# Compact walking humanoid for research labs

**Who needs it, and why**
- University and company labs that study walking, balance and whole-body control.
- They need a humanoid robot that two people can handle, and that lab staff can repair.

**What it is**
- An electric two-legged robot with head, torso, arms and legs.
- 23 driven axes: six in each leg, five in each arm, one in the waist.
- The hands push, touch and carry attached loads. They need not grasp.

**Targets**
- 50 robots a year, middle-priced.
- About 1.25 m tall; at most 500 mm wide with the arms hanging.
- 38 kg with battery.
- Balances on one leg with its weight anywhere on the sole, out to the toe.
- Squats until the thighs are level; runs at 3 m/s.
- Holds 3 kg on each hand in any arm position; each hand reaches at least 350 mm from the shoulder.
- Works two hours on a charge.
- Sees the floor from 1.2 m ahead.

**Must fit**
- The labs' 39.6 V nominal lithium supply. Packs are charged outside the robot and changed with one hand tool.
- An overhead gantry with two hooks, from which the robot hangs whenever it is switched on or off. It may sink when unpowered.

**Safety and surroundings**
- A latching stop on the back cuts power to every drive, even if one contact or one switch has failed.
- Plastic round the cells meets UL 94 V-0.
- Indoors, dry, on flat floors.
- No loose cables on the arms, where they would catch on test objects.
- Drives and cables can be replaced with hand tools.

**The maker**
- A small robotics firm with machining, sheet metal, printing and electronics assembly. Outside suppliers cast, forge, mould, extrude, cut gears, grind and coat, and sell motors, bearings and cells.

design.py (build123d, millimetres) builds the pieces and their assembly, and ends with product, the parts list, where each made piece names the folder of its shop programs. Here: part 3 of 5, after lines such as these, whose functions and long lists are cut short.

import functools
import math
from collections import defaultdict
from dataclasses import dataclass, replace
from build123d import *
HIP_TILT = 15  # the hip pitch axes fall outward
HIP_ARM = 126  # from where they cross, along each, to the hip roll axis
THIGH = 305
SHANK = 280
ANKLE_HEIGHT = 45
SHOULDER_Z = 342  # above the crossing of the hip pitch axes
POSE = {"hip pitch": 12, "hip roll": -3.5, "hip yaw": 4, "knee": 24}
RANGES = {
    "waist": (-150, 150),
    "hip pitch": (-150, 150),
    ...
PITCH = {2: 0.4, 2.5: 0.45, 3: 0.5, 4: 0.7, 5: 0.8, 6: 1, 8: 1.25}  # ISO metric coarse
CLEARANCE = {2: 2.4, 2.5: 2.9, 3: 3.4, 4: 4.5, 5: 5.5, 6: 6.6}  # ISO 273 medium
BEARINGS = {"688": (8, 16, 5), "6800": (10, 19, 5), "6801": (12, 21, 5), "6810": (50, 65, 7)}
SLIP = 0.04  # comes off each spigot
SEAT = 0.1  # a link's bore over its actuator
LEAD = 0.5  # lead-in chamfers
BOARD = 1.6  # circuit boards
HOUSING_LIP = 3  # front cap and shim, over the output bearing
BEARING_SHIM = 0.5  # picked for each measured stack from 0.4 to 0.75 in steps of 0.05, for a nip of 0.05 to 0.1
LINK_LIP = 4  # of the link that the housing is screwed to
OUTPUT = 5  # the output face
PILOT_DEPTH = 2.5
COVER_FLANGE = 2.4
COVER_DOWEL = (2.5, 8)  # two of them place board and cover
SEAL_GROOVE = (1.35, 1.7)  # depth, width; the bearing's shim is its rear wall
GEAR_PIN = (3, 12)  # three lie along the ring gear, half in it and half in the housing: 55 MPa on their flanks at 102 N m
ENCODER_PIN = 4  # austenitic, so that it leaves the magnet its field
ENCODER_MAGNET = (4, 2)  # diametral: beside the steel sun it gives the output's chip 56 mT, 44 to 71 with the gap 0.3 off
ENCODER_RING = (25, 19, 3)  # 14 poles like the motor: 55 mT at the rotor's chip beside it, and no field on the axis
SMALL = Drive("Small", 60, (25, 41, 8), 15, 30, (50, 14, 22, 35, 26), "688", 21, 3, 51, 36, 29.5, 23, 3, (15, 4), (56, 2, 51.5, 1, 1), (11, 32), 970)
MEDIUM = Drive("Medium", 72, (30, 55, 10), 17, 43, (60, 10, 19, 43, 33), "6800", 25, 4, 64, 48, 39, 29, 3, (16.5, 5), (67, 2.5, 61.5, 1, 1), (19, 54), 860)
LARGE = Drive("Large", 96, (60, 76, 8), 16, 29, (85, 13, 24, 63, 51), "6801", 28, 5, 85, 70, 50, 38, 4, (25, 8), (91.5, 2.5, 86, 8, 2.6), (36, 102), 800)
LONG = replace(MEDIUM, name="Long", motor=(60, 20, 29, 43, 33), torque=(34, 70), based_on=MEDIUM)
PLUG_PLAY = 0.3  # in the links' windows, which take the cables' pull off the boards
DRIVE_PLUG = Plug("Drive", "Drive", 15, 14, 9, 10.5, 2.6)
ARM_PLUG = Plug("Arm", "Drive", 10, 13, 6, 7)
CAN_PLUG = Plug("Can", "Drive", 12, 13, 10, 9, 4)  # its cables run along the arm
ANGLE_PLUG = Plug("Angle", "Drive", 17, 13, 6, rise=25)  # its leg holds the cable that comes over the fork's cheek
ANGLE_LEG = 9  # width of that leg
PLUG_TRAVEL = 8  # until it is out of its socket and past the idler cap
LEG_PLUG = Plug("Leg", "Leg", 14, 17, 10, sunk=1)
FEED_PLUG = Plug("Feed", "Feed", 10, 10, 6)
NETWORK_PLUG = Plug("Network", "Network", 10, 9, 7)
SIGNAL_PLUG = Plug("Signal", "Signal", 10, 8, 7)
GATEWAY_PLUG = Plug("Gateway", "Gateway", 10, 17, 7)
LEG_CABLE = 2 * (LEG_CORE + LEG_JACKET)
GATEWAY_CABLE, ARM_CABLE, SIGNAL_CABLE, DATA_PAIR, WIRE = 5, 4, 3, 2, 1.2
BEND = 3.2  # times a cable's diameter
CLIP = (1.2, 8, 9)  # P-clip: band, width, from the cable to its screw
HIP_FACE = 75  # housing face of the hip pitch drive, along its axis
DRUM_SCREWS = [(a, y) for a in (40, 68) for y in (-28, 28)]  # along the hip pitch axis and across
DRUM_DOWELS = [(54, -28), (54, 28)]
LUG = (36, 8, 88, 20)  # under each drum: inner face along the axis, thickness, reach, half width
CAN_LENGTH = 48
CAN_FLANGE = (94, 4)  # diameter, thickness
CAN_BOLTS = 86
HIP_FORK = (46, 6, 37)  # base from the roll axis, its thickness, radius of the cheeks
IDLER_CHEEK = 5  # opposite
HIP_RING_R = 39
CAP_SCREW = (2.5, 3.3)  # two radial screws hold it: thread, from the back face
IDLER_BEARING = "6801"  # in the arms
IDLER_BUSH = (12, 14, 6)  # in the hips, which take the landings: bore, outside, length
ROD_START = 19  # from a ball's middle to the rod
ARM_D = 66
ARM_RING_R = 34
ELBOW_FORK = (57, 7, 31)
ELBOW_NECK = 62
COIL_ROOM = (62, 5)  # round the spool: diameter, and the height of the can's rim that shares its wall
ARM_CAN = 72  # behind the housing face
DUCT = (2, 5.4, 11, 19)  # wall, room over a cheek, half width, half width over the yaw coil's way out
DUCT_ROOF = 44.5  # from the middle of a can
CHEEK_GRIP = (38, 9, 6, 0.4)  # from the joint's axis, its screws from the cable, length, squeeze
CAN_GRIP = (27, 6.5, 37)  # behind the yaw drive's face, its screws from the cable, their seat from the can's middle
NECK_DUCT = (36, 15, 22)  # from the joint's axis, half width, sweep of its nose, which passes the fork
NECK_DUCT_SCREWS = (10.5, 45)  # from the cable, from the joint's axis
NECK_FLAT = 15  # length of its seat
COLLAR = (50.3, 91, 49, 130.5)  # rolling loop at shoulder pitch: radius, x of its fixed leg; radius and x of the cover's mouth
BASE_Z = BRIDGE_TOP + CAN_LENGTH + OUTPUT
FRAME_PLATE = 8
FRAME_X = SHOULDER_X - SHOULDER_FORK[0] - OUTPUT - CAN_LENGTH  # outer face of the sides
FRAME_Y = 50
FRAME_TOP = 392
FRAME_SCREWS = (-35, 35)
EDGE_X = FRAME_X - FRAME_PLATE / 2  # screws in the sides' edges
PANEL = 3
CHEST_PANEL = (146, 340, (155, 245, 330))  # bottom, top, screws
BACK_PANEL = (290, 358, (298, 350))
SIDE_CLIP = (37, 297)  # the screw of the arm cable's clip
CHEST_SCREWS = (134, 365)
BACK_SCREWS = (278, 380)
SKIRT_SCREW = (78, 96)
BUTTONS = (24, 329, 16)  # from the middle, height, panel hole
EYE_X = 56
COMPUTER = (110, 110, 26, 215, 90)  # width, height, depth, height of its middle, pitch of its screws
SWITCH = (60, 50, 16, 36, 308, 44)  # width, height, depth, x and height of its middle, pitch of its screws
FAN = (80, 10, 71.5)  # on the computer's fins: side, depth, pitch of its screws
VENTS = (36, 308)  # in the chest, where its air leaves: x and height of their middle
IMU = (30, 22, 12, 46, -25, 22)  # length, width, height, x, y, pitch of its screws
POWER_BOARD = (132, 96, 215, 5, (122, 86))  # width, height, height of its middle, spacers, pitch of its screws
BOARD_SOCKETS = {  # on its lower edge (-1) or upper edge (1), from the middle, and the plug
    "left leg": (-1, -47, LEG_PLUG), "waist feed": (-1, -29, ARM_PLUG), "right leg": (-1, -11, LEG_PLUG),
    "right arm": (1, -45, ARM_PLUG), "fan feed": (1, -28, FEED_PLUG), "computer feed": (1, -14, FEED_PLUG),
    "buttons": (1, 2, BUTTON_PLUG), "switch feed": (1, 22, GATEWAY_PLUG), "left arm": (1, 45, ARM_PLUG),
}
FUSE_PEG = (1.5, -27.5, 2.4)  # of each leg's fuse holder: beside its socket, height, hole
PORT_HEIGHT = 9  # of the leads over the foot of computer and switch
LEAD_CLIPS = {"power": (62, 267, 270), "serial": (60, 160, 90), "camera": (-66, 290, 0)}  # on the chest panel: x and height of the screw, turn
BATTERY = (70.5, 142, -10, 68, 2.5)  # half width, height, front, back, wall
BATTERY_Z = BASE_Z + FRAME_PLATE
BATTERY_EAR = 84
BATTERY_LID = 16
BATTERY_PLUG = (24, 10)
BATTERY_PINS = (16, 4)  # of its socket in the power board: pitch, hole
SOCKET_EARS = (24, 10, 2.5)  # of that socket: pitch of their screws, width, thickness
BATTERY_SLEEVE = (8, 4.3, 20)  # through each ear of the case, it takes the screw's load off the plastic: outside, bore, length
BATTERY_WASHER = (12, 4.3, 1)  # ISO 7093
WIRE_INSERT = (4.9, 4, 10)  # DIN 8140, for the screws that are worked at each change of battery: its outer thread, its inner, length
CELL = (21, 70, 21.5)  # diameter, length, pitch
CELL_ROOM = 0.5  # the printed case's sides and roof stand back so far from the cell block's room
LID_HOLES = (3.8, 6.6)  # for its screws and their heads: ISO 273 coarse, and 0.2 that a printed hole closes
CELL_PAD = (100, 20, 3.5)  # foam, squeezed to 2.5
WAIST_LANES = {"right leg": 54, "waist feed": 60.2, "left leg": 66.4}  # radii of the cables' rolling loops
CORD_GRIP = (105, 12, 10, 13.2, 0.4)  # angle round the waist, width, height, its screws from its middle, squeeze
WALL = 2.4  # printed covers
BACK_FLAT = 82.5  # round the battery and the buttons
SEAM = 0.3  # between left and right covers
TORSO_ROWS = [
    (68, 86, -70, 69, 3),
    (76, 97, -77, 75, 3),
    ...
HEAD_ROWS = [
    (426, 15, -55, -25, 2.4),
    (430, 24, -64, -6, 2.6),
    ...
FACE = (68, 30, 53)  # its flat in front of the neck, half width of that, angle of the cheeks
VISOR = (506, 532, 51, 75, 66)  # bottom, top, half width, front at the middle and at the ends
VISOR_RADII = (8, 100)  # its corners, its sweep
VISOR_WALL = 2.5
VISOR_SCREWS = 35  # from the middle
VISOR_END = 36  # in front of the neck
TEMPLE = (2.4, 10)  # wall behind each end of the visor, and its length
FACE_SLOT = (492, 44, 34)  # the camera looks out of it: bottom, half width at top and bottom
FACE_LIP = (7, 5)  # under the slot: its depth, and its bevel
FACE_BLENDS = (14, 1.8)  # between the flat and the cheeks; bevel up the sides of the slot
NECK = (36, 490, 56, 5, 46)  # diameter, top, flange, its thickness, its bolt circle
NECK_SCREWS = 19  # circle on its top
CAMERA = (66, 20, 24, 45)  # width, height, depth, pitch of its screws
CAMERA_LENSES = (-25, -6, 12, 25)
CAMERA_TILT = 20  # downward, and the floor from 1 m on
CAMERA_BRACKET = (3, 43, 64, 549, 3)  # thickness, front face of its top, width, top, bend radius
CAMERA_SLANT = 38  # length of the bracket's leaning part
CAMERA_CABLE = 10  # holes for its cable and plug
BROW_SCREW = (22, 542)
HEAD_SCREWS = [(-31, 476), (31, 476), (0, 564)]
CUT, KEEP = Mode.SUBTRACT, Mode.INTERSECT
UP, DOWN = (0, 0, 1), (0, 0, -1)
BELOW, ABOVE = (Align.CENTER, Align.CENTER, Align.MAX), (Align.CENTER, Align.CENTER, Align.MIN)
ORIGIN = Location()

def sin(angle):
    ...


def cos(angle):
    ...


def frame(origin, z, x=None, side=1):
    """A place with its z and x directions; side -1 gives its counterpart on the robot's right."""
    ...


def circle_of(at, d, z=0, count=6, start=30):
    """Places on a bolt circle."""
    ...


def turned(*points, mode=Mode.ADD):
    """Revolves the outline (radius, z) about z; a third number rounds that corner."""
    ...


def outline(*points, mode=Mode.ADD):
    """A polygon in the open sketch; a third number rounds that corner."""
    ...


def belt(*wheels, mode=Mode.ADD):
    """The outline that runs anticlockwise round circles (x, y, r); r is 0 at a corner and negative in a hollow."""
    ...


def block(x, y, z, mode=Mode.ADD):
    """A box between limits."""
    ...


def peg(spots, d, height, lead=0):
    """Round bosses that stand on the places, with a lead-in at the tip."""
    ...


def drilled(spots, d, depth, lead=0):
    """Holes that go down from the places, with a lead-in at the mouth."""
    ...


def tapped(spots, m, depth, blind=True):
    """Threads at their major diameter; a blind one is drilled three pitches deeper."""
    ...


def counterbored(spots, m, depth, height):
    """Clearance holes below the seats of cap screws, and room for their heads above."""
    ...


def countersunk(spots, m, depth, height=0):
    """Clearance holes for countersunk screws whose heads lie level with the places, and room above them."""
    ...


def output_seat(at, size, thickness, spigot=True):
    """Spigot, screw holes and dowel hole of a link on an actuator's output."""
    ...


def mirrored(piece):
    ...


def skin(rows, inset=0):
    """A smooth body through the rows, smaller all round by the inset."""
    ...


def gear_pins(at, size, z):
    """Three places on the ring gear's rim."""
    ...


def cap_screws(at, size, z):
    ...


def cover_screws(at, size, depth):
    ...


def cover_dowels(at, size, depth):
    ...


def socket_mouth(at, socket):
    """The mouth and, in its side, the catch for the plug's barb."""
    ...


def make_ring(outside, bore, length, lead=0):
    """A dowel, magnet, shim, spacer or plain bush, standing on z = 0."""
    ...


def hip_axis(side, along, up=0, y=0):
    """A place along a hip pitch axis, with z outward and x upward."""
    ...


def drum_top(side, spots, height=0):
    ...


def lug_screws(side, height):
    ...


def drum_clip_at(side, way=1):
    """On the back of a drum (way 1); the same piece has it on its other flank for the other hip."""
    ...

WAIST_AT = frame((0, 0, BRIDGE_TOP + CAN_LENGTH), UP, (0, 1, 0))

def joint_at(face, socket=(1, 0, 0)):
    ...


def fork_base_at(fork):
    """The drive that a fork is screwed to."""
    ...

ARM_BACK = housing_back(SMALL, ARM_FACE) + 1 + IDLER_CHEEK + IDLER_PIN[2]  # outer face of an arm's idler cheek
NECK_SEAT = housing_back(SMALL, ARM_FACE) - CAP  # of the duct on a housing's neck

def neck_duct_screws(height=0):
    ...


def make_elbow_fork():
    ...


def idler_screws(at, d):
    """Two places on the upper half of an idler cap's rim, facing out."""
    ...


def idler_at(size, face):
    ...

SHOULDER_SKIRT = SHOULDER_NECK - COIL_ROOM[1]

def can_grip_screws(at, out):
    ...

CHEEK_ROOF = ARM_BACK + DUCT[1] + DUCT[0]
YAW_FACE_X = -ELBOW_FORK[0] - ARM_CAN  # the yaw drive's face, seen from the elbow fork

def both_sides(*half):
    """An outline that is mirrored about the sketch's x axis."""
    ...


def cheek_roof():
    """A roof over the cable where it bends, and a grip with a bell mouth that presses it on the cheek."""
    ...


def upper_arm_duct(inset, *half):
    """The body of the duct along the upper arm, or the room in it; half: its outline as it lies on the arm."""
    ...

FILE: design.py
def make_upper_arm_cover():
    """From the yaw coil's way out to the elbow. It grips the cable at both, and keeps the yaw drive's plug in."""
    (wall, _, half, wide), (_, _, length, squeeze), r = DUCT, CHEEK_GRIP, ARM_CABLE / 2
    rim, grip, fork = YAW_FACE_X - LINK_LIP - COIL_ROOM[1], YAW_FACE_X + CAN_GRIP[0], make_elbow_fork()
    body = upper_arm_duct(0, (rim - wall, wide, 3), (rim + 12, wide, 10), (grip - 10, half, 10), (0, half))
    inside = [(rim, wide - wall), (rim + 11, wide - wall), (grip - 5, r), (grip + 5, r), (grip + 10, half - wall), (-62, half - wall), (-56, r), (0, r)]
    room = upper_arm_duct(wall, *inside)
    with BuildPart() as cover:
        add(body)
        add(room, mode=CUT)
        block((grip - length / 2, grip + length / 2), (ARM_D / 2 + ARM_CABLE - squeeze, DUCT_ROOF), (-r, r))
        drilled([frame((-ELBOW_FORK[0], 0, 0), (1, 0, 0))], ARM_D, 100)
        drilled([frame((rim + 1, 0, 0), (1, 0, 0))], ARM_D + 1.2, 10)  # the shoulder's skirt turns here
        add(Pos(-0.3, 0, 0) * fork, mode=CUT)
        cheek_roof()
        counterbored(can_grip_screws(frame((YAW_FACE_X, 0, 0), (-1, 0, 0), (0, 1, 0)), CAN_GRIP[2]), 3, 8, 10)
    return cover.part


def neck_duct(end, *roof):
    """Holds the angle plug's leg on all sides, so that the cable's pull never reaches the socket; roof: its outline (y, z) behind the leg."""
    (nose, wide, sweep), half = NECK_DUCT, DUCT[2]
    leg = SMALL.d / 2 - 1 + ANGLE_PLUG.length + PLUG_PLAY
    with BuildSketch(Plane((0, NECK_SEAT, 0), DOWN, (0, 1, 0))) as plan:
        both_sides((nose, 3), (nose + (wide - 3) * sin(sweep) / cos(sweep), wide, 3), (nose + NECK_FLAT, wide, 6), (nose + NECK_FLAT + 9, half - 1, 6), (end, half - 1, 3))
    extrude(plan.sketch, CHEEK_ROOF - NECK_SEAT)
    with BuildSketch(Plane.YZ) as side:
        outline((0, 0), (CHEEK_ROOF, 0), (CHEEK_ROOF, -leg - 1.5, 3), *roof, (0, -end))
    extrude(side.sketch, wide, both=True, mode=KEEP)
    drilled([Pos(0, 0, -nose - NECK_FLAT)], ARM_D + 0.2, end)
    block((-ANGLE_LEG / 2 - PLUG_PLAY, ANGLE_LEG / 2 + PLUG_PLAY), (0, ARM_BACK + DUCT[1]), (-leg, ANGLE_PLUG.thickness + 2 * PLUG_PLAY - leg), CUT)
    block((-3, 3), (0, ARM_BACK + DUCT[1]), (-leg, 0), CUT)
    counterbored(neck_duct_screws(4), 3, 4, 20)


def make_shoulder_duct():
    """Its tongue closes the slit in the housing's skirt."""
    end, half = SHOULDER_SKIRT - 4, ANGLE_PLUG.width / 2
    with BuildPart() as duct:
        neck_duct(end, (ARM_D / 2 + DUCT[0], -end))
        with BuildSketch(Plane.XY.offset(-SHOULDER_SKIRT)):
            Circle(ARM_D / 2 + 0.1)
            Circle(COIL_ROOM[0] / 2, mode=CUT)
            outline((-half, NECK_SEAT), (half, NECK_SEAT), (half, ARM_D), (-half, ARM_D), mode=KEEP)
        extrude(amount=SHOULDER_SKIRT - NECK_DUCT[0] - NECK_FLAT)
    return duct.part


def make_forearm_duct():
    """Runs on over the plug of the twist drive, and keeps it in."""
    middle, half, reach = SMALL.length - CAN_PLUG.middle - ELBOW_NECK - ARM_CAN, CAN_PLUG.width / 2 + PLUG_PLAY, CAN_PLUG.thickness / 2 + 1
    with BuildPart() as duct:
        neck_duct(reach + DUCT[0] - middle, (DUCT_ROOF, -58, 8), (DUCT_ROOF, middle - reach - DUCT[0], 2))
        block((-half, half), (0, DUCT_ROOF - DUCT[0]), (middle - reach, -NECK_DUCT[0] - NECK_FLAT), CUT)
        block((-ANGLE_LEG / 2, ANGLE_LEG / 2), (0, DUCT_ROOF - DUCT[0]), (middle, -NECK_DUCT_SCREWS[1]), CUT)
    return duct.part


# ================================================================ Torso
def facing(x, y, z, way):
    """A place on the torso that looks forward (way -1) or back (way 1)."""
    return frame((x, y, z), (0, way, 0), (-way, 0, 0))


def edge_screws(heights, y):
    return [facing(side * EDGE_X, y, z, 1 if y > 0 else -1) for side in (1, -1) for z in heights]


def frame_screws(z, way):
    return [frame((side * EDGE_X, y, z), (0, 0, way)) for side in (1, -1) for y in FRAME_SCREWS]


def shoulder_at(side):
    return frame((FRAME_X + CAN_LENGTH, 0, SHOULDER_Z), (1, 0, 0), DOWN, side)


def corners(x, z, across, high):
    return [(x + i * across / 2, z + k * high / 2) for i in (-1, 1) for k in (-1, 1)]


IMU_SCREWS = [(IMU[3] + k * IMU[5] / 2, IMU[4]) for k in (-1, 1)]
COMPUTER_SCREWS = corners(0, COMPUTER[3], COMPUTER[4], COMPUTER[4])
SWITCH_SCREWS = [(SWITCH[3] + k * SWITCH[5] / 2, SWITCH[4]) for k in (-1, 1)]
FAN_SCREWS = corners(0, COMPUTER[3], FAN[2], FAN[2])
FAN_Y = -FRAME_Y - PANEL - COMPUTER[2]
POWER_SCREWS = corners(0, POWER_BOARD[2], *POWER_BOARD[4])
BATTERY_MID = BATTERY_Z + BATTERY[1] / 2
LID_SCREWS = corners(0, BATTERY_MID, BATTERY_EAR + BATTERY[0], BATTERY[1] - 24)
BATTERY_PLUG_Z = POWER_BOARD[2]
SOCKET_SCREWS = [(0, BATTERY_PLUG_Z + k * SOCKET_EARS[0] / 2) for k in (-1, 1)]
PANEL_THREADS = POWER_SCREWS + SOCKET_SCREWS + [spot[:2] for spot in LEAD_CLIPS.values()]
CELLS_FRONT = BATTERY[3] - CELL[1] - 3


GRIP_AT = Rot(0, 0, CORD_GRIP[0]) * Pos(WAIST_LANES["waist feed"] * cos(15), 0, BASE_Z)


def battery_screws(y):
    return edge_screws([BATTERY_MID], y)


def grip_screws(at, z):
    return [at * Pos(k * CORD_GRIP[3], 0, z) for k in (-1, 1)]


def make_cord_grip():
    """Squeezes the three cables of the waist against the base, so that their loops don't pull at the plugs."""
    _, width, height, screw, squeeze = CORD_GRIP
    with BuildPart() as grip:
        Box(2 * screw + 6.6, width, height, align=BELOW)
        for side in (1, -1):
            block((side * ARM_CABLE / 2, side * (screw - 3.2)), (-width, width), (squeeze - LEG_CABLE, 0), CUT)
        Box(ARM_CABLE, width, ARM_CABLE - squeeze, align=BELOW, mode=CUT)
        tapped(grip_screws(ORIGIN, 0), 3, height, blind=False)
    return grip.part


def make_torso_base():
    x, y = FRAME_X, FRAME_Y
    with BuildPart() as base:
        with BuildSketch(Plane.XY.offset(BASE_Z)):
            outline((x, -y, 2), (x, y, 2), (-2, y, 8), (-8, y + 24, 4), (-27, y + 24, 4), (-27, y, 8), (-x, y, 2), (-x, -y, 2))  # a tab over the cord grip
            with Locations((48, 16)):
                RectangleRounded(34, 50, 8, mode=CUT)
            with Locations((-45, -24), (-45, 24)):  # the legs' cables go through the front one
                RectangleRounded(40, 36, 8, mode=CUT)
        extrude(amount=FRAME_PLATE)
        output_seat(WAIST_AT, MEDIUM, FRAME_PLATE)
        counterbored(frame_screws(BASE_Z, -1), 4, FRAME_PLATE, 1)
        countersunk(grip_screws(GRIP_AT, FRAME_PLATE), 3, FRAME_PLATE)
        tapped([Pos(*spot, BATTERY_Z) for spot in IMU_SCREWS], 3, FRAME_PLATE, blind=False)
    return base.part


def make_torso_side():
    """Drawn as the left one; the right one is the same piece."""
    with BuildPart() as plate:
        with BuildSketch(Plane.YZ.offset(FRAME_X)):
            with Locations((0, (BATTERY_Z + FRAME_TOP) / 2)):
                Rectangle(2 * FRAME_Y, FRAME_TOP - BATTERY_Z)
            with Locations((0, 177), (0, 252)):
                RectangleRounded(72, 66, 12, mode=CUT)
        extrude(amount=-FRAME_PLATE)
        drilled([shoulder_at(1) * Pos(0, 0, -CAN_LENGTH)], MEDIUM.d + SEAT, FRAME_PLATE)
        tapped(circle_of(shoulder_at(1), CAN_BOLTS, -CAN_LENGTH), 4, FRAME_PLATE, blind=False)
        tapped(frame_screws(BATTERY_Z, -1)[:2] + frame_screws(FRAME_TOP, 1)[:2], 4, 9)
        tapped([facing(EDGE_X, -FRAME_Y, z, -1) for z in CHEST_PANEL[2] + CHEST_SCREWS], 3, 7.5)
        tapped([facing(EDGE_X, FRAME_Y, z, 1) for z in BACK_PANEL[2] + BACK_SCREWS], 3, 8.5)
        drilled(battery_screws(FRAME_Y)[:1], WIRE_INSERT[0], WIRE_INSERT[2] + 2)
        drilled(battery_screws(FRAME_Y)[:1], WIRE_INSERT[0] - PITCH[4], WIRE_INSERT[2] + 4)
        tapped([frame((FRAME_X, *SIDE_CLIP), (1, 0, 0))], 3, FRAME_PLATE, blind=False)
    return plate.part


def make_torso_top():
    top = FRAME_TOP + FRAME_PLATE
    with BuildPart() as plate:
        with BuildSketch(Plane.XY.offset(FRAME_TOP)):
            RectangleRounded(2 * FRAME_X, 2 * FRAME_Y, 2)
            Circle(NECK[0] / 2 - 4, mode=CUT)
            with Locations(*corners(0, 0, 88, 58)):
                RectangleRounded(40, 26, 8, mode=CUT)
        extrude(amount=FRAME_PLATE)
        drilled(frame_screws(top, 1), CLEARANCE[4], FRAME_PLATE)
        tapped(circle_of(ORIGIN, NECK[4], top, 4, 0), 4, FRAME_PLATE, blind=False)
        tapped([Pos(side * EYE_X, 0, top) for side in (1, -1)], 8, FRAME_PLATE, blind=False)
    return plate.part


def make_chest_panel():
    """Carries computer and switch in front and the power board behind. Its y is the torso's z."""
    bottom, top, screws = CHEST_PANEL
    with BuildPart() as panel:
        with BuildSketch():
            with Locations((0, (bottom + top) / 2)):
                RectangleRounded(2 * FRAME_X + 2, top - bottom, 4)
            with Locations(*[(side * EDGE_X, z) for side in (1, -1) for z in screws], *COMPUTER_SCREWS, *SWITCH_SCREWS):
                Circle(CLEARANCE[3] / 2, mode=CUT)
            with Locations((-23, COMPUTER[3]), (23, COMPUTER[3])):  # the bar between them carries the battery's socket
                RectangleRounded(24, 70, 10, mode=CUT)
            with Locations((-34, 300)):
                RectangleRounded(56, 44, 10, mode=CUT)  # cables, and air for the power board
        extrude(amount=PANEL)
        tapped([Pos(x, z, PANEL) for x, z in PANEL_THREADS], 3, PANEL, blind=False)
    return panel.part


def make_back_panel():
    """Carries the stop button and the power button. Its y is the torso's z."""
    bottom, top, screws = BACK_PANEL
    with BuildPart() as panel:
        with BuildSketch():
            with Locations((0, (bottom + top) / 2)):
                RectangleRounded(2 * FRAME_X + 2, top - bottom, 4)
            with Locations(*[(side * EDGE_X, z) for side in (1, -1) for z in screws]):
                Circle(CLEARANCE[3] / 2, mode=CUT)
            with Locations(*[(side * BUTTONS[0], BUTTONS[1]) for side in (1, -1)]):
                Circle(BUTTONS[2] / 2 + 0.15, mode=CUT)
        extrude(amount=PANEL)
    return panel.part


def make_power_board():
    width, height, _, _, pitch = POWER_BOARD
    with BuildPart() as board:
        with BuildSketch():
            Rectangle(width, height)
            with GridLocations(*pitch, 2, 2):
                Circle(1.6, mode=CUT)
            with GridLocations(0, SOCKET_EARS[0], 1, 2):
                Circle(1.6, mode=CUT)
            with GridLocations(BATTERY_PINS[0], 0, 2, 1):
                Circle(BATTERY_PINS[1] / 2, mode=CUT)
            with Locations(*[(FUSE_PEG[0] - x, FUSE_PEG[1]) for _, x, plug in BOARD_SOCKETS.values() if plug is LEG_PLUG]):
                Circle(FUSE_PEG[2] / 2, mode=CUT)
        extrude(amount=BOARD)
    return board.part


def port(x, y, way, plug, height=PORT_HEIGHT):
    """A socket in the side of a bought unit, and its plug."""
    return frame((x, y, height - plug.middle), UP, way), plug


def port_mouths(ports):
    for at, plug in ports.values():
        socket_mouth(at, plug.socket)


COMPUTER_PORTS = {
    f"computer {name}": port(side * COMPUTER[0] / 2, y, (side, 0, 0), plug)
    for name, side, y, plug in (("power", 1, 40, FEED_PLUG), ("network", 1, 20, NETWORK_PLUG), ("serial", 1, -35, SIGNAL_PLUG), ("camera", -1, 40, SIGNAL_PLUG))
}
SWITCH_PORTS = {"switch network": port(SWITCH[0] / 2, -8, (1, 0, 0), NETWORK_PLUG), "switch": port(12, SWITCH[1] / 2, (0, 1, 0), GATEWAY_PLUG)}
IMU_PORTS = {"inertial unit": port(0, -IMU[1] / 2, (0, -1, 0), SIGNAL_PLUG, 7)}
CAMERA_PORTS = {"camera": (frame((0, -SIGNAL_PLUG.middle, 0), (0, 1, 0), DOWN), SIGNAL_PLUG)}


def make_computer():
    width, height, depth, _, pitch = COMPUTER
    with BuildPart() as computer:
        with BuildSketch():
            RectangleRounded(width, height, 6)
        extrude(amount=depth)
        with Locations((0, 0, depth)), GridLocations(8, 0, 11, 1):
            Box(5, height, 8, align=BELOW, mode=CUT)  # cooling fins
        peg([Pos(x, y, 0) for x, y in corners(0, 0, FAN[2], FAN[2])], 7, depth)
        drilled([Pos(x, y, depth) for x, y in corners(0, 0, FAN[2], FAN[2])], 3, 6)
        drilled([frame((x, y, 0), DOWN) for x, y in corners(0, 0, pitch, pitch)], 3, 6)
        port_mouths(COMPUTER_PORTS)
    return computer.part


def make_network_switch():
    width, height, depth, _, _, pitch = SWITCH
    with BuildPart() as switch:
        Box(width, height, depth, align=ABOVE)
        drilled([frame((k * pitch / 2, 0, 0), DOWN) for k in (-1, 1)], 3, 6)
        port_mouths(SWITCH_PORTS)
    return switch.part


def make_fan():
    side, depth, pitch = FAN
    with BuildPart() as fan:
        with BuildSketch():
            RectangleRounded(side, side, 4)
            Circle(side / 2 - 1.4, mode=CUT)
            Circle(side / 4)
            with PolarLocations(side * 0.36, 7):
                Rectangle(side * 0.3, 1.5, rotation=25)
            with GridLocations(pitch, pitch, 2, 2):
                Circle(1.7, mode=CUT)
        extrude(amount=depth)
    return fan.part


def make_inertial_unit():
    length, width, height, _, _, pitch = IMU
    with BuildPart() as unit:
        Box(length, width, 3, align=ABOVE)
        Box(pitch - 7, width, height, align=ABOVE)
        drilled([Pos(k * pitch / 2, 0, 3) for k in (-1, 1)], CLEARANCE[3], 3)
        port_mouths(IMU_PORTS)
    return unit.part


def make_button(head, height):
    """A 16 mm panel button; the panel's face is z = 0."""
    r = BUTTONS[2] / 2
    with BuildPart() as button:
        turned((0, -28), (r - 0.6, -28), (r - 0.6, -12), (r, -12), (r, 0), (r + 2, 0), (r + 2, 3), (r - 1, 3), (r - 1, height - 7), (head / 2, height - 7), (head / 2, height, 4), (0, height))
    return button.part


def make_battery_case():
    """Slides between the frame's sides; its ears are screwed to their back edges."""
    half, height, front, back, wall = BATTERY
    bottom, top = BATTERY_Z + 0.2, BATTERY_Z + height
    with BuildPart() as case:
        block((-half, half), (front, back), (bottom, top))
        chamfer(case.edges().group_by(Axis.Y)[0], 1)
        block((-BATTERY_EAR, BATTERY_EAR), (FRAME_Y, back), (bottom, top))
        block((wall - half - CELL_ROOM, half - wall + CELL_ROOM), (front + wall, back), (bottom + wall, top - wall + CELL_ROOM), CUT)
        with Locations(facing(0, front, BATTERY_PLUG_Z, -1)):
            Box(BATTERY_PLUG[0] + 0.5, BATTERY_PLUG[1] + 0.5, 2 * wall, mode=CUT)
        drilled([facing(x, back, z, 1) for x, z in LID_SCREWS], 4, 8)
        peg(battery_screws(back), BATTERY_WASHER[0], FRAME_Y + BATTERY_SLEEVE[2] - back)
        drilled(battery_screws(FRAME_Y + BATTERY_SLEEVE[2]), BATTERY_SLEEVE[0] - 2 * SLIP, BATTERY_SLEEVE[2], LEAD)
    return case.part


def make_battery_lid():
    """Keeps the battery's two screws and their washers captive: they have room to come out of the frame, and only the key passes."""
    _, height, _, back, _ = BATTERY
    with BuildPart() as lid:
        block((-BATTERY_EAR, BATTERY_EAR), (back, back + BATTERY_LID), (BATTERY_Z + 0.2, BATTERY_Z + height))
        chamfer(lid.edges().group_by(Axis.Y)[-1], 2)
        with BuildSketch(Plane.XZ.offset(-back)):
            with Locations(*corners(0, BATTERY_Z + 50, 66, 44)):
                RectangleRounded(62, 40, 4)
        extrude(amount=WALL - BATTERY_LID, mode=CUT)
        with BuildSketch(Plane.XZ.offset(-back - BATTERY_LID)):  # grip
            with Locations((0, BATTERY_Z + 116)):
                RectangleRounded(110, 30, 8)
        extrude(amount=BATTERY_LID - WALL, mode=CUT)
        for d, depth in zip(LID_HOLES, (BATTERY_LID, BATTERY_LID - 4)):
            drilled([facing(x, back + BATTERY_LID, z, 1) for x, z in LID_SCREWS], d, depth)
        drilled(battery_screws(back + BATTERY_LID - 1.5), BATTERY_WASHER[0] + 0.6, BATTERY_LID)
        drilled(battery_screws(back + BATTERY_LID), CLEARANCE[4], BATTERY_LID)
    return lid.part


def make_cell_block():
    """33 cells between two holders, with the protection board above them."""
    (half, height, _, back, wall), (d, length, pitch) = BATTERY, CELL
    bottom, top, front = BATTERY_Z + 0.2 + wall, BATTERY_Z + height - wall, CELLS_FRONT
    with BuildPart() as cells:
        for y in (front, back - 3):
            block((wall - half + 0.1, half - wall - 0.1), (y, y + 3), (bottom, top - 0.1))
        rows = [(row, k - (5 - row % 2) / 2) for row in range(6) for k in range(6 - row % 2)]
        peg([facing(k * pitch, front, bottom + 12 + row * pitch * cos(30), 1) for row, k in rows], d, length)
        block((-55, 55), (front, back), (top - 14, top - 6))
    return cells.part


def make_cell_pad():
    with BuildPart() as pad:
        Box(*CELL_PAD, align=ABOVE)
    return pad.part


def make_battery_plug():
    """Comes wired on the cell block's front holder, above the case's middle, so the battery goes in one way only; contacts not drawn."""
    with BuildPart() as plug:
        Box(*BATTERY_PLUG, CELLS_FRONT - BATTERY[2] + 15.5, align=ABOVE)
    return plug.part


def make_battery_socket():
    """Its ears are screwed through board and spacers to the chest panel, which takes the force of each change of battery."""
    length, (pitch, width, thickness) = BATTERY[2] - 4 + FRAME_Y - POWER_BOARD[3] - BOARD, SOCKET_EARS
    with BuildPart() as socket:
        with BuildSketch():
            SlotCenterToCenter(pitch, width, rotation=90)
            with GridLocations(0, pitch, 1, 2):
                Circle(1.6, mode=CUT)
        extrude(amount=thickness)
        Box(BATTERY_PLUG[0] + 4, BATTERY_PLUG[1] + 4, length, align=ABOVE)
        with Locations((0, 0, length)):
            Box(BATTERY_PLUG[0] + 0.4, BATTERY_PLUG[1] + 0.4, 12, align=BELOW, mode=CUT)
    return socket.part


def shell(rows, bosses, trim=lambda inset: None, ribs=()):
    """Adds the skin, and gives the room inside it, less the ribs and the bosses that stand on the places and run into its wall."""
    with BuildPart() as room:
        add(skin(rows, WALL))
        trim(WALL)
        with Locations(*bosses):
            Cylinder(5, 100, align=ABOVE, mode=CUT)
        for rib in ribs:
            add(rib, mode=CUT)
    add(skin(rows))
    trim(0)
    return room.part


def skirt_screws(y, way):
    return [facing(side * SKIRT_SCREW[0], y, SKIRT_SCREW[1], way) for side in (1, -1)]


def shoulder_collar(solid):
    """The wall round the arm cable's rolling loop, or the room in it; a step on each side keeps the loop in its lane."""
    lane, fixed, mouth, end = COLLAR
    play = ARM_CABLE / 2 + 0.3
    r, inner, outer = lane + play, fixed - play, fixed + 2 * BEND * ARM_CABLE + play
    wall = [(r + WALL, inner - WALL), (r + WALL, outer + WALL), (mouth + WALL, end)]
    room = [(mouth, inner - WALL), (mouth, inner), (r, inner), (r, outer), (mouth, outer, 1), (mouth, end)]
    with BuildPart() as collar:
        turned((0, inner - WALL), *(wall if solid else room), (0, end))
    return frame((0, 0, SHOULDER_Z), (1, 0, 0)) * collar.part


def torso_quarter(way, bosses, ribs=()):
    """The left front or left back of the torso's skin, with the openings that they share."""
    add(shell(TORSO_ROWS, bosses, lambda inset: block((-200, 200), (BACK_FLAT - inset, 100), (0, 500), CUT), ribs), mode=CUT)
    add(shoulder_collar(True))
    add(shoulder_collar(False), mode=CUT)
    block((SEAM / 2, 200), (0, 200 * way), (0, 500), KEEP)
    drilled([Pos(0, 0, 80)], 2 * WAIST_LANES["left leg"] + LEG_CABLE + 1, 20)  # waist, and its cables
    drilled([Pos(0, 0, 420)], NECK[0] + 3, 15)
    block((EYE_X - 19, EYE_X + 19), (-5, 5), (405, 420), CUT)  # the eyes' rings stand across, in the plane of the slings


def vents(x, z, way, count):
    with BuildSketch(Plane.XZ.offset(-60 * way)) as slots:
        with Locations((x, z)), GridLocations(0, 7, 1, count):
            SlotOverall(44, 3.5)
    extrude(slots.sketch, -40 * way, mode=CUT)


@functools.cache
def make_left_chest_cover():
    """The fan draws through its grille; the collar behind that keeps the warm air from going round."""
    bore = FAN[0] - 4
    collar = facing(0, FAN_Y - FAN[1] - 0.5, COMPUTER[3], -1) * make_ring(bore + 2 * WALL, bore, 20)
    with BuildPart() as cover:
        torso_quarter(-1, edge_screws(CHEST_SCREWS, -FRAME_Y) + skirt_screws(0, -1), [collar])
        counterbored(edge_screws(CHEST_SCREWS, -FRAME_Y - 4), 3, 4, 50)
        drilled(skirt_screws(0, 1), 4, 8)
        vents(*VENTS, -1, 5)
        with BuildSketch(Plane.XZ.offset(-FAN_Y)):
            for up in range(-28, 29, 7):
                length = round(math.sqrt((bore / 2 - 2) ** 2 - up**2)) - 3
                with Locations((3 + length / 2, COMPUTER[3] + up)):
                    SlotOverall(length, 3.5)
        extrude(amount=30, mode=CUT)
    return cover.part


@functools.cache
def make_left_back_cover():
    with BuildPart() as cover:
        torso_quarter(1, edge_screws(BACK_SCREWS, FRAME_Y) + skirt_screws(0, 1))
        counterbored(edge_screws(BACK_SCREWS, FRAME_Y + 4) + skirt_screws(4, 1), 3, 4, 90)
        with BuildSketch(Plane.XY.offset(BATTERY_Z - 1)):  # the battery's bay widens for the fingers
            outline((0, 30), (BATTERY_EAR + 1, 30), (BATTERY_EAR + 1, 60), (BATTERY_EAR + 16, 90), (0, 90))
        extrude(amount=BATTERY[1] + 2, mode=CUT)
        with BuildSketch(Plane.XZ.offset(-30)):
            with Locations((0, BUTTONS[1])):
                RectangleRounded(96, 46, 16)
        extrude(amount=-70, mode=CUT)
        block((FRAME_X + 4, COLLAR[1] + ARM_CABLE), (38, 58), (SHOULDER_Z - 45, SHOULDER_Z - 2), CUT)  # the arm cable's way into the collar
        vents(30, 366, 1, 3)
    return cover.part


def make_right_chest_cover():
    return mirrored(make_left_chest_cover())


def make_right_back_cover():
    return mirrored(make_left_back_cover())


# ================================================================ Head
def make_neck():
    d, top, flange, thickness, bolts = NECK
    r, foot = d / 2, FRAME_TOP + FRAME_PLATE
    with BuildPart() as neck:
        turned(
            (r - 4, foot), (flange / 2, foot), (flange / 2, foot + thickness), (r, foot + thickness), (r, 420), (r - 1.5, 421.5), (r - 1.5, top - LEAD),
            (r - 2, top), (5, top), (5, top - 8), (r - 4, top - 8),
        )
        drilled(circle_of(ORIGIN, bolts, foot + thickness, 4, 0), CLEARANCE[4], thickness)
        tapped(circle_of(ORIGIN, NECK_SCREWS, top, 3, 90), 3, 8, blind=False)
    return neck.part


CAMERA_AT = facing(0, CAMERA_SLANT / 2 * sin(CAMERA_TILT) - CAMERA_BRACKET[1], NECK[1] + CAMERA_SLANT / 2 * cos(CAMERA_TILT), -1) * Rot(CAMERA_TILT, 0, 0)
BEHIND_CAMERA = CAMERA_AT * Pos(0, 0, -CAMERA_BRACKET[0]) * Rot(180, 0, 0)
CAMERA_SCREWS = [BEHIND_CAMERA * Pos(k * CAMERA[3] / 2, 0, 0) for k in (-1, 1)]


def brow_screws(y):
    return [facing(k * BROW_SCREW[0], y, BROW_SCREW[1], 1) for k in (-1, 1)]


def make_camera_bracket():
    """Bent from sheet: a foot on the neck, a leaning part for the camera and an upright for the face."""
    t, front, width, top, bend = CAMERA_BRACKET
    foot = NECK[1]
    heel, knee = CAMERA_SLANT * sin(CAMERA_TILT) - front, foot + CAMERA_SLANT * cos(CAMERA_TILT)
    lower, upper = (t * math.tan(math.radians(angle / 2)) for angle in (90 - CAMERA_TILT, CAMERA_TILT))
    with BuildPart() as bracket:
        with BuildSketch(Plane.YZ):
            outline(
                (-front, top), (-front, knee, bend + t), (heel, foot, bend + t), (NECK[0] / 2, foot),
                (NECK[0] / 2, foot + t), (heel + lower, foot + t, bend), (t - front, knee + upper, bend), (t - front, top),
            )
        extrude(amount=width / 2, both=True)
        drilled(circle_of(ORIGIN, NECK_SCREWS, foot + t, 3, 90) + CAMERA_SCREWS + brow_screws(t - front), CLEARANCE[3], t)
        drilled([Pos(0, 0, foot + t), BEHIND_CAMERA], CAMERA_CABLE, t)
    return bracket.part


def make_cable_bush():
    """Keeps the camera's cable off the edge of the sheet."""
    r, t = CAMERA_CABLE / 2, CAMERA_BRACKET[0]
    with BuildPart() as bush:
        turned((r - 1, -t), (r - 0.3, -t), (r, 0.5 - t), (r, 0), (r + 1, 0), (r + 1, 1.5), (r - 1, 1.5))
    return bush.part


def make_camera():
    width, height, depth, pitch = CAMERA
    with BuildPart() as camera:
        with BuildSketch():
            SlotOverall(width, height)
        extrude(amount=depth)
        drilled([Pos(x, 0, depth) for x in CAMERA_LENSES], 7, 1)
        drilled([frame((k * pitch / 2, 0, 0), DOWN) for k in (-1, 1)], 3, 5)
        port_mouths(CAMERA_PORTS)
    return camera.part


def visor_outline(inset, back, mode=Mode.ADD):
    """The visor's band from above."""
    (_, _, half, middle, ends), (corner, sweep) = VISOR, VISOR_RADII
    left, right = [(side * (half - corner), corner - 1 - ends, corner - inset) for side in (1, -1)]
    belt((half - inset, back, 0), (inset - half, back, 0), right, (0, sweep - middle, sweep - inset), left, mode=mode)


def visor_flank():
    """The straight between the visor's sweep and a corner: its angle, its length, and the way along it to the screw."""
    (_, _, half, middle, ends), (corner, sweep) = VISOR, VISOR_RADII
    across, ahead = half - corner, sweep - middle + ends - corner + 1  # the corner's centre, seen from that of the sweep
    straight = math.sqrt(across**2 + ahead**2 - (sweep - corner) ** 2)
    turn = math.degrees(math.atan2(across, ahead) - math.atan2(straight, sweep - corner))
    return turn, straight, (VISOR_SCREWS - sweep * sin(turn)) / cos(turn)


def visor_screws(depth=0):
    (turn, _, along), sweep = visor_flank(), VISOR_RADII[1]
    centre = Pos(0, sweep - VISOR[3], sum(VISOR[:2]) / 2)
    return [centre * Rot(0, 0, side * turn) * facing(side * along, depth - sweep, 0, -1) for side in (1, -1)]


def face_facets(inset):
    """Flattens the face and the cheeks below the visor."""
    flat, half, angle = FACE
    corner = half - inset * math.tan(math.radians(angle / 2))
    left = [(corner, inset - flat, FACE_BLENDS[0] - inset), (corner + 70 * cos(angle), inset - flat + 70 * sin(angle)), (100, -100)]
    with BuildSketch(Plane.XY.offset(VISOR[0] + inset)) as beyond:
        outline(*left, *[(-x, *rest) for x, *rest in reversed(left)])
    extrude(beyond.sketch, -100, mode=CUT)


def slot_bevels():
    """Breaks the edges where the slot's slanted sides meet the cheeks."""
    (flat, half, angle), (low, wide, narrow) = FACE, FACE_SLOT
    foot, top = (Vector(x, (x - half) * sin(angle) / cos(angle) - flat, z) for x, z in ((narrow, low), (wide, VISOR[0] - 1)))
    up = (top - foot).normalized()
    out = (Vector(sin(angle), -cos(angle)) + Vector(-up.Z, 0, up.X).normalized()).normalized()
    with Locations(*[frame(tuple(top - out * FACE_BLENDS[1]), tuple(out), tuple(up), side) for side in (1, -1)]):
        Box((top - foot).length + FACE_LIP[1] / 2, 10, 5, align=(Align.MAX, Align.CENTER, Align.MIN), mode=CUT)


def head_screws(y, way):
    return [facing(x, y, z, way) for x, z in HEAD_SCREWS]

def make_face_shell():
    bottom, top = VISOR[:2]
    low, wide, narrow = FACE_SLOT
    bosses = head_screws(0, -1) + [spot * Rot(180, 0, 0) for spot in brow_screws(-CAMERA_BRACKET[1])]
    depth, bevel = FACE_LIP
    with BuildPart() as lip:
        block((-wide, wide), (-100, depth - FACE[0]), (low - bevel - WALL, low))
    with BuildPart() as temples:  # they carry the wall on behind the visor's sunk ends
        for side in (1, -1):
            block((side * (VISOR[2] - VISOR_WALL - TEMPLE[0]), side * 70), (-VISOR_END - TEMPLE[1], WALL - VISOR_END), (bottom - WALL, top + WALL))
    with BuildPart() as face:
        room = shell(HEAD_ROWS, bosses, face_facets, [lip.part, temples.part])
        with BuildSketch(Plane.XY.offset(bottom)):  # the visor's seat
            outline((-70, -100), (70, -100), (70, -VISOR_END), (-70, -VISOR_END))
        extrude(amount=top - bottom, mode=CUT)
        with BuildSketch(Plane.XY.offset(bottom)):
            visor_outline(VISOR_WALL, -VISOR_END)
        extrude(amount=top - bottom)
        with BuildSketch(Plane.XY.offset(bottom + WALL)):
            visor_outline(VISOR_WALL + WALL, -20)
        extrude(amount=top - bottom - 2 * WALL, mode=CUT)
        add(room, mode=CUT)
        peg(visor_screws(VISOR_WALL + 8), 9, 7)
        drilled(visor_screws(VISOR_WALL), 4, 8)
        with BuildSketch(Plane.XZ.offset(40)):
            outline((-wide, bottom - 1), (-narrow, low), (narrow, low), (wide, bottom - 1))
        extrude(amount=40, mode=CUT)
        with BuildSketch(Plane.YZ):
            outline((-FACE[0] - 1, low - bevel - 1), (bevel + 1 - FACE[0], low + 1), (-FACE[0] - 1, low + 1))
        extrude(amount=wide, both=True, mode=CUT)
        slot_bevels()
        block((-100, 100), (0, 100), (400, 600), CUT)
        drilled([Pos(0, 0, 460)], NECK[0] + 1, 50)
        drilled(head_screws(0, 1) + brow_screws(-CAMERA_BRACKET[1]), 4, 8)
    return face.part


def make_skull_shell():
    with BuildPart() as skull:
        add(shell(HEAD_ROWS, head_screws(0, 1)), mode=CUT)
        block((-100, 100), (-100, 0), (400, 600), CUT)
        drilled([Pos(0, 0, 460)], NECK[0] + 1, 50)
        counterbored(head_screws(4, 1), 3, 4, 90)
    return skull.part


def make_visor():
    """Cut flat and bent hot over a form."""
    with BuildPart() as visor:
        with BuildSketch(Plane.XY.offset(VISOR[0] + 0.1)):
            visor_outline(0, -VISOR_END - 0.1)
            visor_outline(VISOR_WALL, 0, CUT)
        extrude(amount=VISOR[1] - VISOR[0] - 0.2)
        drilled(visor_screws(), CLEARANCE[3], VISOR_WALL)
    return visor.part


# ================================================================ Putting it together
places, bodies, screw_sizes = defaultdict(list), defaultdict(list), {}
joins, joints, loops, couples, drives, tools, cables, order = ([] for _ in range(8))
SCREW_NAMES = {4762: "Cap screw", 7380: "Button screw", 10642: "Countersunk screw"}


def point(at, *p):
    return [round(v, 4) for v in (at * Pos(*p)).position]


def direction(at, way):
    return [round(v, 6) for v in (at * Pos(*way)).position - at.position]


def copy_of(piece, at, body):
    places[piece].append(at)
    bodies[body].append(f"{piece}-{len(places[piece])}")
    return bodies[body][-1]


def join(kind, *pairs):
    joins.extend([a, b, kind] for a, b in pairs)


class Bench:
    """The steps that build one group, or the robot itself."""

    def __init__(self, name=None):
        self.name, self.steps = name, [] if name else order

    def put(self, copies, at, way=UP, travel=80):
        self.steps.append({"put": list(copies), "from": direction(at, way), "travel": travel} if self.steps else {"put": list(copies)})
        return copies

    def fit(self, piece, at, body, way=UP, travel=80):
        return self.put([copy_of(piece, at, body)], at, way, travel)[0]

    def fit_all(self, piece, spots, body, way=UP, travel=30):
        return self.put([copy_of(piece, at, body) for at in spots], spots[0], way, travel)

    def take(self, group, at, way=UP, travel=120):
        order.append({"group": group.name, "steps": group.steps})
        self.put(["@" + group.name], at, way, travel)

    def screws(self, standard, m, length, spots, body):
        piece = f"{SCREW_NAMES[standard]} M{m}x{length}"
        screw_sizes[piece] = f"ISO{standard} M{m}x{length}"
        by_way = defaultdict(list)
        for at in spots:
            by_way[tuple(direction(at, UP))].append(at)
        for same in by_way.values():
            self.fit_all(piece, same, body, UP, length + 6)

    def bearing(self, number, at, outer_on, inner_on, seat, way=UP):
        outer, inner = copy_of(f"Bearing {number} outer ring", at, outer_on), copy_of(f"Bearing {number} inner ring", at, inner_on)
        self.put([outer, inner], at, way)
        join("press", (outer, seat))
        return inner

    def dowel(self, d, length, spots, body, tight_in):
        """Dowels whose upper ends lie at the places."""
        for pin in self.fit_all(f"Dowel {d}x{length}", [at * Pos(0, 0, -length) for at in spots], body, UP, length + 6):
            join("press", (pin, tight_in))

    def on_output(self, at, size, thickness, link, body, dowel=10):
        """Clocks a link on an output and screws it down."""
        self.dowel(size.dowel, dowel, [at * Pos(size.bolts / 2, 0, OUTPUT + min(thickness, 5) + dowel - 10)], body, link)
        length = {3: 10 if thickness < 5 else 12 if thickness < 8 else 30, 4: 12 if thickness < 8 else 14, 5: 16 if thickness < 8 else 20}[size.screw]
        self.screws(10642, size.screw, length, circle_of(at, size.bolts, OUTPUT + thickness), body)

    def mount(self, name, size, at, fixed, output_at, moving, reach, plug=None, swapped=False):
        """Builds an actuator and screws it, through its front cap, into the link that lies on this bench."""
        self.take(actuator(name, size, at, fixed, output_at, moving, reach, swapped), at, DOWN)
        self.screws(10642, size.screw, 14 if size.screw == 3 else 16, circle_of(at, size.mount, LINK_LIP), fixed)
        if plug:
            self.plug(name, plug)

    def plug(self, name, plug):
        at, body, socket = sockets[name]
        plugs[name] = plug
        join("snap", (self.fit(f"{plug.name} plug", at, body, (1, 0, 0), 25), socket))
        if plug.rise:  # it is lowered into its pocket first
            self.steps[-1] = {"put": self.steps[-1]["put"], "path": [direction(at, (PLUG_TRAVEL, 0, 0)), direction(at, (0, 0, -plug.rise))]}

    def clip(self, name, d, at, body, screw=8):
        clips[name] = (at * Pos(0, 0, d / 2 + CLIP[0]), body)
        self.fit(f"Cable clip {d}", at, body, UP, 10)
        self.screws(7380, 3, screw, [at * Pos(CLIP[2], 0, 2 * CLIP[0])], body)

    def cover(self, piece, at, body, screws):
        """A cover over the arm's cable."""
        self.fit(piece, at, body, (0, 1, 0), 22)
        self.screws(4762, 3, 10, [at * spot for spot in screws(4)], body)

    def unit(self, piece, at, ports, travel=80):
        """A bought unit of the torso, with the plugs of its leads."""
        unit = self.fit(piece, at, "torso", UP, travel)
        for name, (mouth, plug) in ports.items():
            sockets[name] = (at * mouth, "torso", unit)
            self.plug(name, plug)


sockets, plugs, clips = {}, {}, {}


def hinge(name, on, moves, at, axis, reach=None):
    joints.append({"name": name, "type": "hinge", "on": on, "moves": moves, "at": point(at, 0, 0, 0), "axis": direction(at, axis)})
    if reach:
        joints[-1]["range"] = [round(v, 1) for v in reach]


def from_pose(axis, pose):
    return [end - pose.get(axis, 0) for end in RANGES[axis]]


def actuator(name, size, at, fixed, output_at, moving, reach, swapped):
    """One driven axis. reach: the way along z in which it counts plus, and its range; swapped: the housing is on the outer link."""
    bench, rotor, kind, family = Bench(f"{name} drive"), f"{name} rotor", size.name, size.family.name
    sense, ends = reach
    hinge(name, *((moving, fixed) if swapped else (fixed, moving)), at, (0, 0, sense), ends)
    hinge(rotor, fixed, rotor, at, (0, 0, -sense if swapped else sense))

    # The rotor shaft is built aside: the sun's gear end stands on the anvil while rear bearing and cup are pressed on.
    shaft, width = Bench(f"{name} rotor shaft"), BEARINGS[size.bearing][2]
    bulkhead = shaft.fit(f"{kind} bulkhead", at, fixed)
    journals = [shaft.bearing(size.bearing, at * Pos(0, 0, -size.bulkhead_at - width), fixed, rotor, bulkhead)]
    sun = shaft.fit(f"{kind} sun", at, rotor)
    shaft.fit(f"{kind} rotor spacer", at * Pos(0, 0, width - size.hub_end), rotor, DOWN)
    journals.append(shaft.bearing(size.bearing, at * Pos(0, 0, -size.hub_end), fixed, rotor, bulkhead, way=DOWN))
    shaft.fit(f"{family} shim", at * Pos(0, 0, -size.hub_end - 0.5), rotor, DOWN)
    cup = shaft.fit(f"{kind} rotor cup", at, rotor, DOWN)

    # So is the output: the roller bearing's inner ring lies on the anvil while the flange goes in. A sleeve on the outer ring then pushes both home.
    output = Bench(f"{name} output")
    outer, inner = output.put([copy_of(f"{family} roller outer ring", at, fixed), copy_of(f"{family} roller inner ring", output_at, moving)], at)
    flange = output.fit(f"{family} flange", output_at, moving)

    housing = bench.fit(f"{kind} housing", at, fixed)
    bench.take(shaft, at)
    ring_gear, carrier = bench.put([copy_of(f"{kind} ring gear", at, fixed), copy_of(f"{kind} carrier", output_at, moving)], at)
    bench.fit_all("Ring gear pin", gear_pins(at, size, -size.gear_at - GEAR_PIN[1] - 0.2), fixed)
    bench.take(output, at)
    bench.screws(10642, size.screw, 16, circle_of(output_at, size.carrier[0], OUTPUT - PILOT_DEPTH, 3, 60), moving)
    bench.fit(f"{family} bearing shim", at * Pos(0, 0, -HOUSING_LIP), fixed)
    bench.fit(f"{family} seal", at * Pos(0, 0, BEARING_SHIM + SEAL_GROOVE[1] / 2 - HOUSING_LIP), fixed)
    bench.fit(f"{family} front cap", at, fixed)
    bench.screws(10642, 3, 10, cap_screws(at, size, 0), fixed)
    stator, magnets = bench.put([copy_of(f"{kind} stator", at, fixed), copy_of(f"{kind} rotor", at, rotor)], at, DOWN)
    pin = bench.fit(f"Encoder pin {ENCODER_PIN}x{size.pin}", output_at * Pos(0, 0, -size.pin_end), moving, DOWN, 120)
    encoders = [copy_of("Output encoder magnet", output_at * Pos(0, 0, -size.pin_end - ENCODER_MAGNET[1]), moving)]
    encoders.append(copy_of("Rotor encoder magnet", at * Pos(0, 0, 0.5 - size.cup_end - ENCODER_RING[2]), rotor))
    bench.put(encoders, at, DOWN, 30)
    bench.dowel(*COVER_DOWEL, cover_dowels(at, size, size.length + COVER_FLANGE), fixed, housing)
    board = bench.fit(f"{family} driver board", at * Pos(0, 0, -size.board_at) * Rot(180, 0, 0), fixed)
    mouth = at * Pos(size.d / 2 - 1, 0, -size.length)
    sockets[name] = (mouth, fixed, bench.fit("Drive socket", mouth, fixed, DOWN))
    bench.fit(f"{family} cover", at * Pos(0, 0, size.family.length - size.length), fixed, DOWN)
    bench.screws(4762, size.cover[1], 8, cover_screws(at, size, size.length + COVER_FLANGE), fixed)

    join("press", (outer, housing), (inner, flange), (ring_gear, housing))  # push fits, clamped by front cap and carrier screws
    join("press", (cup, sun), (pin, flange), *[(journal, sun) for journal in journals])
    join("glue", (stator, housing), (magnets, cup), (encoders[0], pin), (encoders[1], cup))
    join("solder", (sockets[name][2], board))
    motor_leads(size, at, fixed)
    couples.append({"follows": rotor, "drive": name, "ratio": size.ratio, "between": [sun, carrier], "unit": True})
    drives.append({"joint": name, "by": [stator, magnets], "rated": size.torque[0], "peak": size.torque[1], "speed": size.speed, "brake": False})
    return bench


def swing_in(bench, name, size, piece, at, body, face, socket, fork, fork_at, fork_body, reach):
    """Builds a housing with its drive and idler bearing, and hangs it in a fork."""
    group, cap_at, hip = Bench(f"{name} housing"), at * idler_at(size, face), size is LONG
    group.fit(piece, at, body)
    group.mount(name, size, at * joint_at(face, socket), body, fork_at * joint_at(face), fork_body, reach, DRIVE_PLUG if hip else None, swapped=True)
    cap = group.fit(f"{size.family.name} idler cap", cap_at, body)
    group.screws(10642, CAP_SCREW[0], 8, idler_screws(cap_at, 2 * (HIP_RING_R if hip else ARM_RING_R) - 0.3), body)
    if hip:
        join("press", (group.fit("Idler bush", cap_at * Pos(0, 0, -IDLER_BUSH[2]), body), cap))
    else:
        group.bearing(IDLER_BEARING, cap_at * Pos(0, 0, -BEARINGS[IDLER_BEARING][2]), body, fork_body, cap)
        group.plug(name, ANGLE_PLUG)
    bench.take(group, fork_at, (1, 0, 0), size.d + 15)
    pin = bench.fit("Hip idler pin" if hip else "Idler pin", cap_at * Pos(0, 0, 1 + IDLER_CHEEK), fork_body, UP, 20)
    join("press", (pin, fork))


def crank_angle(ball_of, target, length):
    """The angle below level at which a crank's ball lies a rod's length from the target."""
    low, high = -60, 75
    for _ in range(50):
        middle = (low + high) / 2
        low, high = (middle, high) if (ball_of(middle).position - target.position).length > length else (low, middle)
    return low


def leg_frames(side):
    fork = Rot(0, side * HIP_TILT, 0) * Rot(-POSE["hip pitch"], 0, 0) * Pos(side * HIP_ARM, 0, 0)
    hip = fork * Rot(0, -side * (HIP_TILT + POSE["hip roll"]), 0)
    thigh = hip * Rot(0, 0, side * POSE["hip yaw"])
    return fork * Rot(0, 90 - 90 * side, 0), hip, thigh, thigh * Pos(0, 0, -THIGH) * Rot(POSE["knee"], 0, 0)


PELVIS = Pos(0, 0, ANKLE_HEIGHT - (leg_frames(1)[3] * Pos(0, 0, -SHANK)).position.Z)
SIDES = {1: "left", -1: "right"}
robot = Bench()
links = {"pelvis": PELVIS, "torso": PELVIS}


def build_pelvis():
    bridge = robot.fit("Pelvis bridge", PELVIS, "pelvis")
    for side, hand in SIDES.items():
        group, at = Bench(f"{hand} drum"), PELVIS * hip_axis(side, HIP_FACE)
        group.fit("Pelvis drum", at, "pelvis")
        output_at = PELVIS * leg_frames(side)[0] * fork_base_at(HIP_FORK)
        group.mount(f"{hand} hip pitch", LARGE, at * Rot(0, 0, -90 * side), "pelvis", output_at, f"{hand} hip fork", (-side, from_pose("hip pitch", POSE)), DRIVE_PLUG)
        group.clip(f"{hand} hip", LEG_CABLE, PELVIS * drum_clip_at(side), "pelvis")
        robot.take(group, at)
        robot.dowel(5, 20, [PELVIS * spot for spot in drum_top(side, DRUM_DOWELS, 12)], "pelvis", bridge)
        robot.screws(4762, 5, 16, [PELVIS * spot for spot in drum_top(side, DRUM_SCREWS, 8)], "pelvis")
    robot.fit("Pelvis keel", PELVIS, "pelvis", (0, -1, 0))
    robot.screws(7380, 5, 16, [PELVIS * spot for side in SIDES for spot in lug_screws(side, LUG[1])], "pelvis")
    can_with_drive("waist", PELVIS * WAIST_AT, "pelvis", PELVIS * WAIST_AT, "torso", (1, RANGES["waist"]))


def can_with_drive(name, at, fixed, output_at, moving, reach, plug=ARM_PLUG, under=0, size=MEDIUM):
    """under: what lies between the can's flange and the thread; each screw grips by twice its diameter."""
    group = Bench(f"{name} can")
    group.fit("Drive can", at, fixed)
    group.mount(name, size, at, fixed, output_at, moving, reach)
    robot.take(group, at)
    robot.screws(4762, 4, CAN_FLANGE[1] + under + 8, circle_of(at, CAN_BOLTS, CAN_FLANGE[1] - CAN_LENGTH), fixed)
    robot.plug(name, plug)


def build_rod(bench, name, piece, ends, on, upper, to, lower, end, way):
    """A rod with its two ball ends. upper, lower: the balls, with z along their bores; end: the rod's far end, seen from the near one."""
    chord = end + Vector(0, 0, -2 * ROD_START)
    along = upper.position - lower.position
    across = Vector(direction(lower, UP))
    across -= along * (across.dot(along) / along.dot(along))
    at = Location(Plane(upper.position, x_dir=across, z_dir=along)) * Rot(0, math.degrees(math.atan2(chord.X, -chord.Z)), 0)
    group = Bench(name)
    group.fit(piece, at * Pos(0, 0, -ROD_START), name)
    crossed = abs(Vector(direction(upper, UP)).dot(across.normalized())) < 0.5
    for ball, body, eye in ((upper, on, at * Rot(0, 0, 90 * crossed)), (lower, to, at * Pos(chord) * Rot(180, 0, 0))):
        group.fit(f"{ends} lock nut", eye * Pos(0, 0, -ROD_START), name, UP, 20)
        group.put([copy_of(f"{ends} end eye", eye, name), copy_of(f"{ends} end ball", ball, body)], eye, UP, 30)
    joints.append({"name": name, "type": "ball", "on": on, "moves": name, "at": point(upper, 0, 0, 0), "axis": [round(v, 6) for v in along.normalized()]})
    loops.append({"between": [name, to], "type": "ball", "at": point(lower, 0, 0, 0), "axis": direction(lower, UP)})
    bench.take(group, links[to], way)
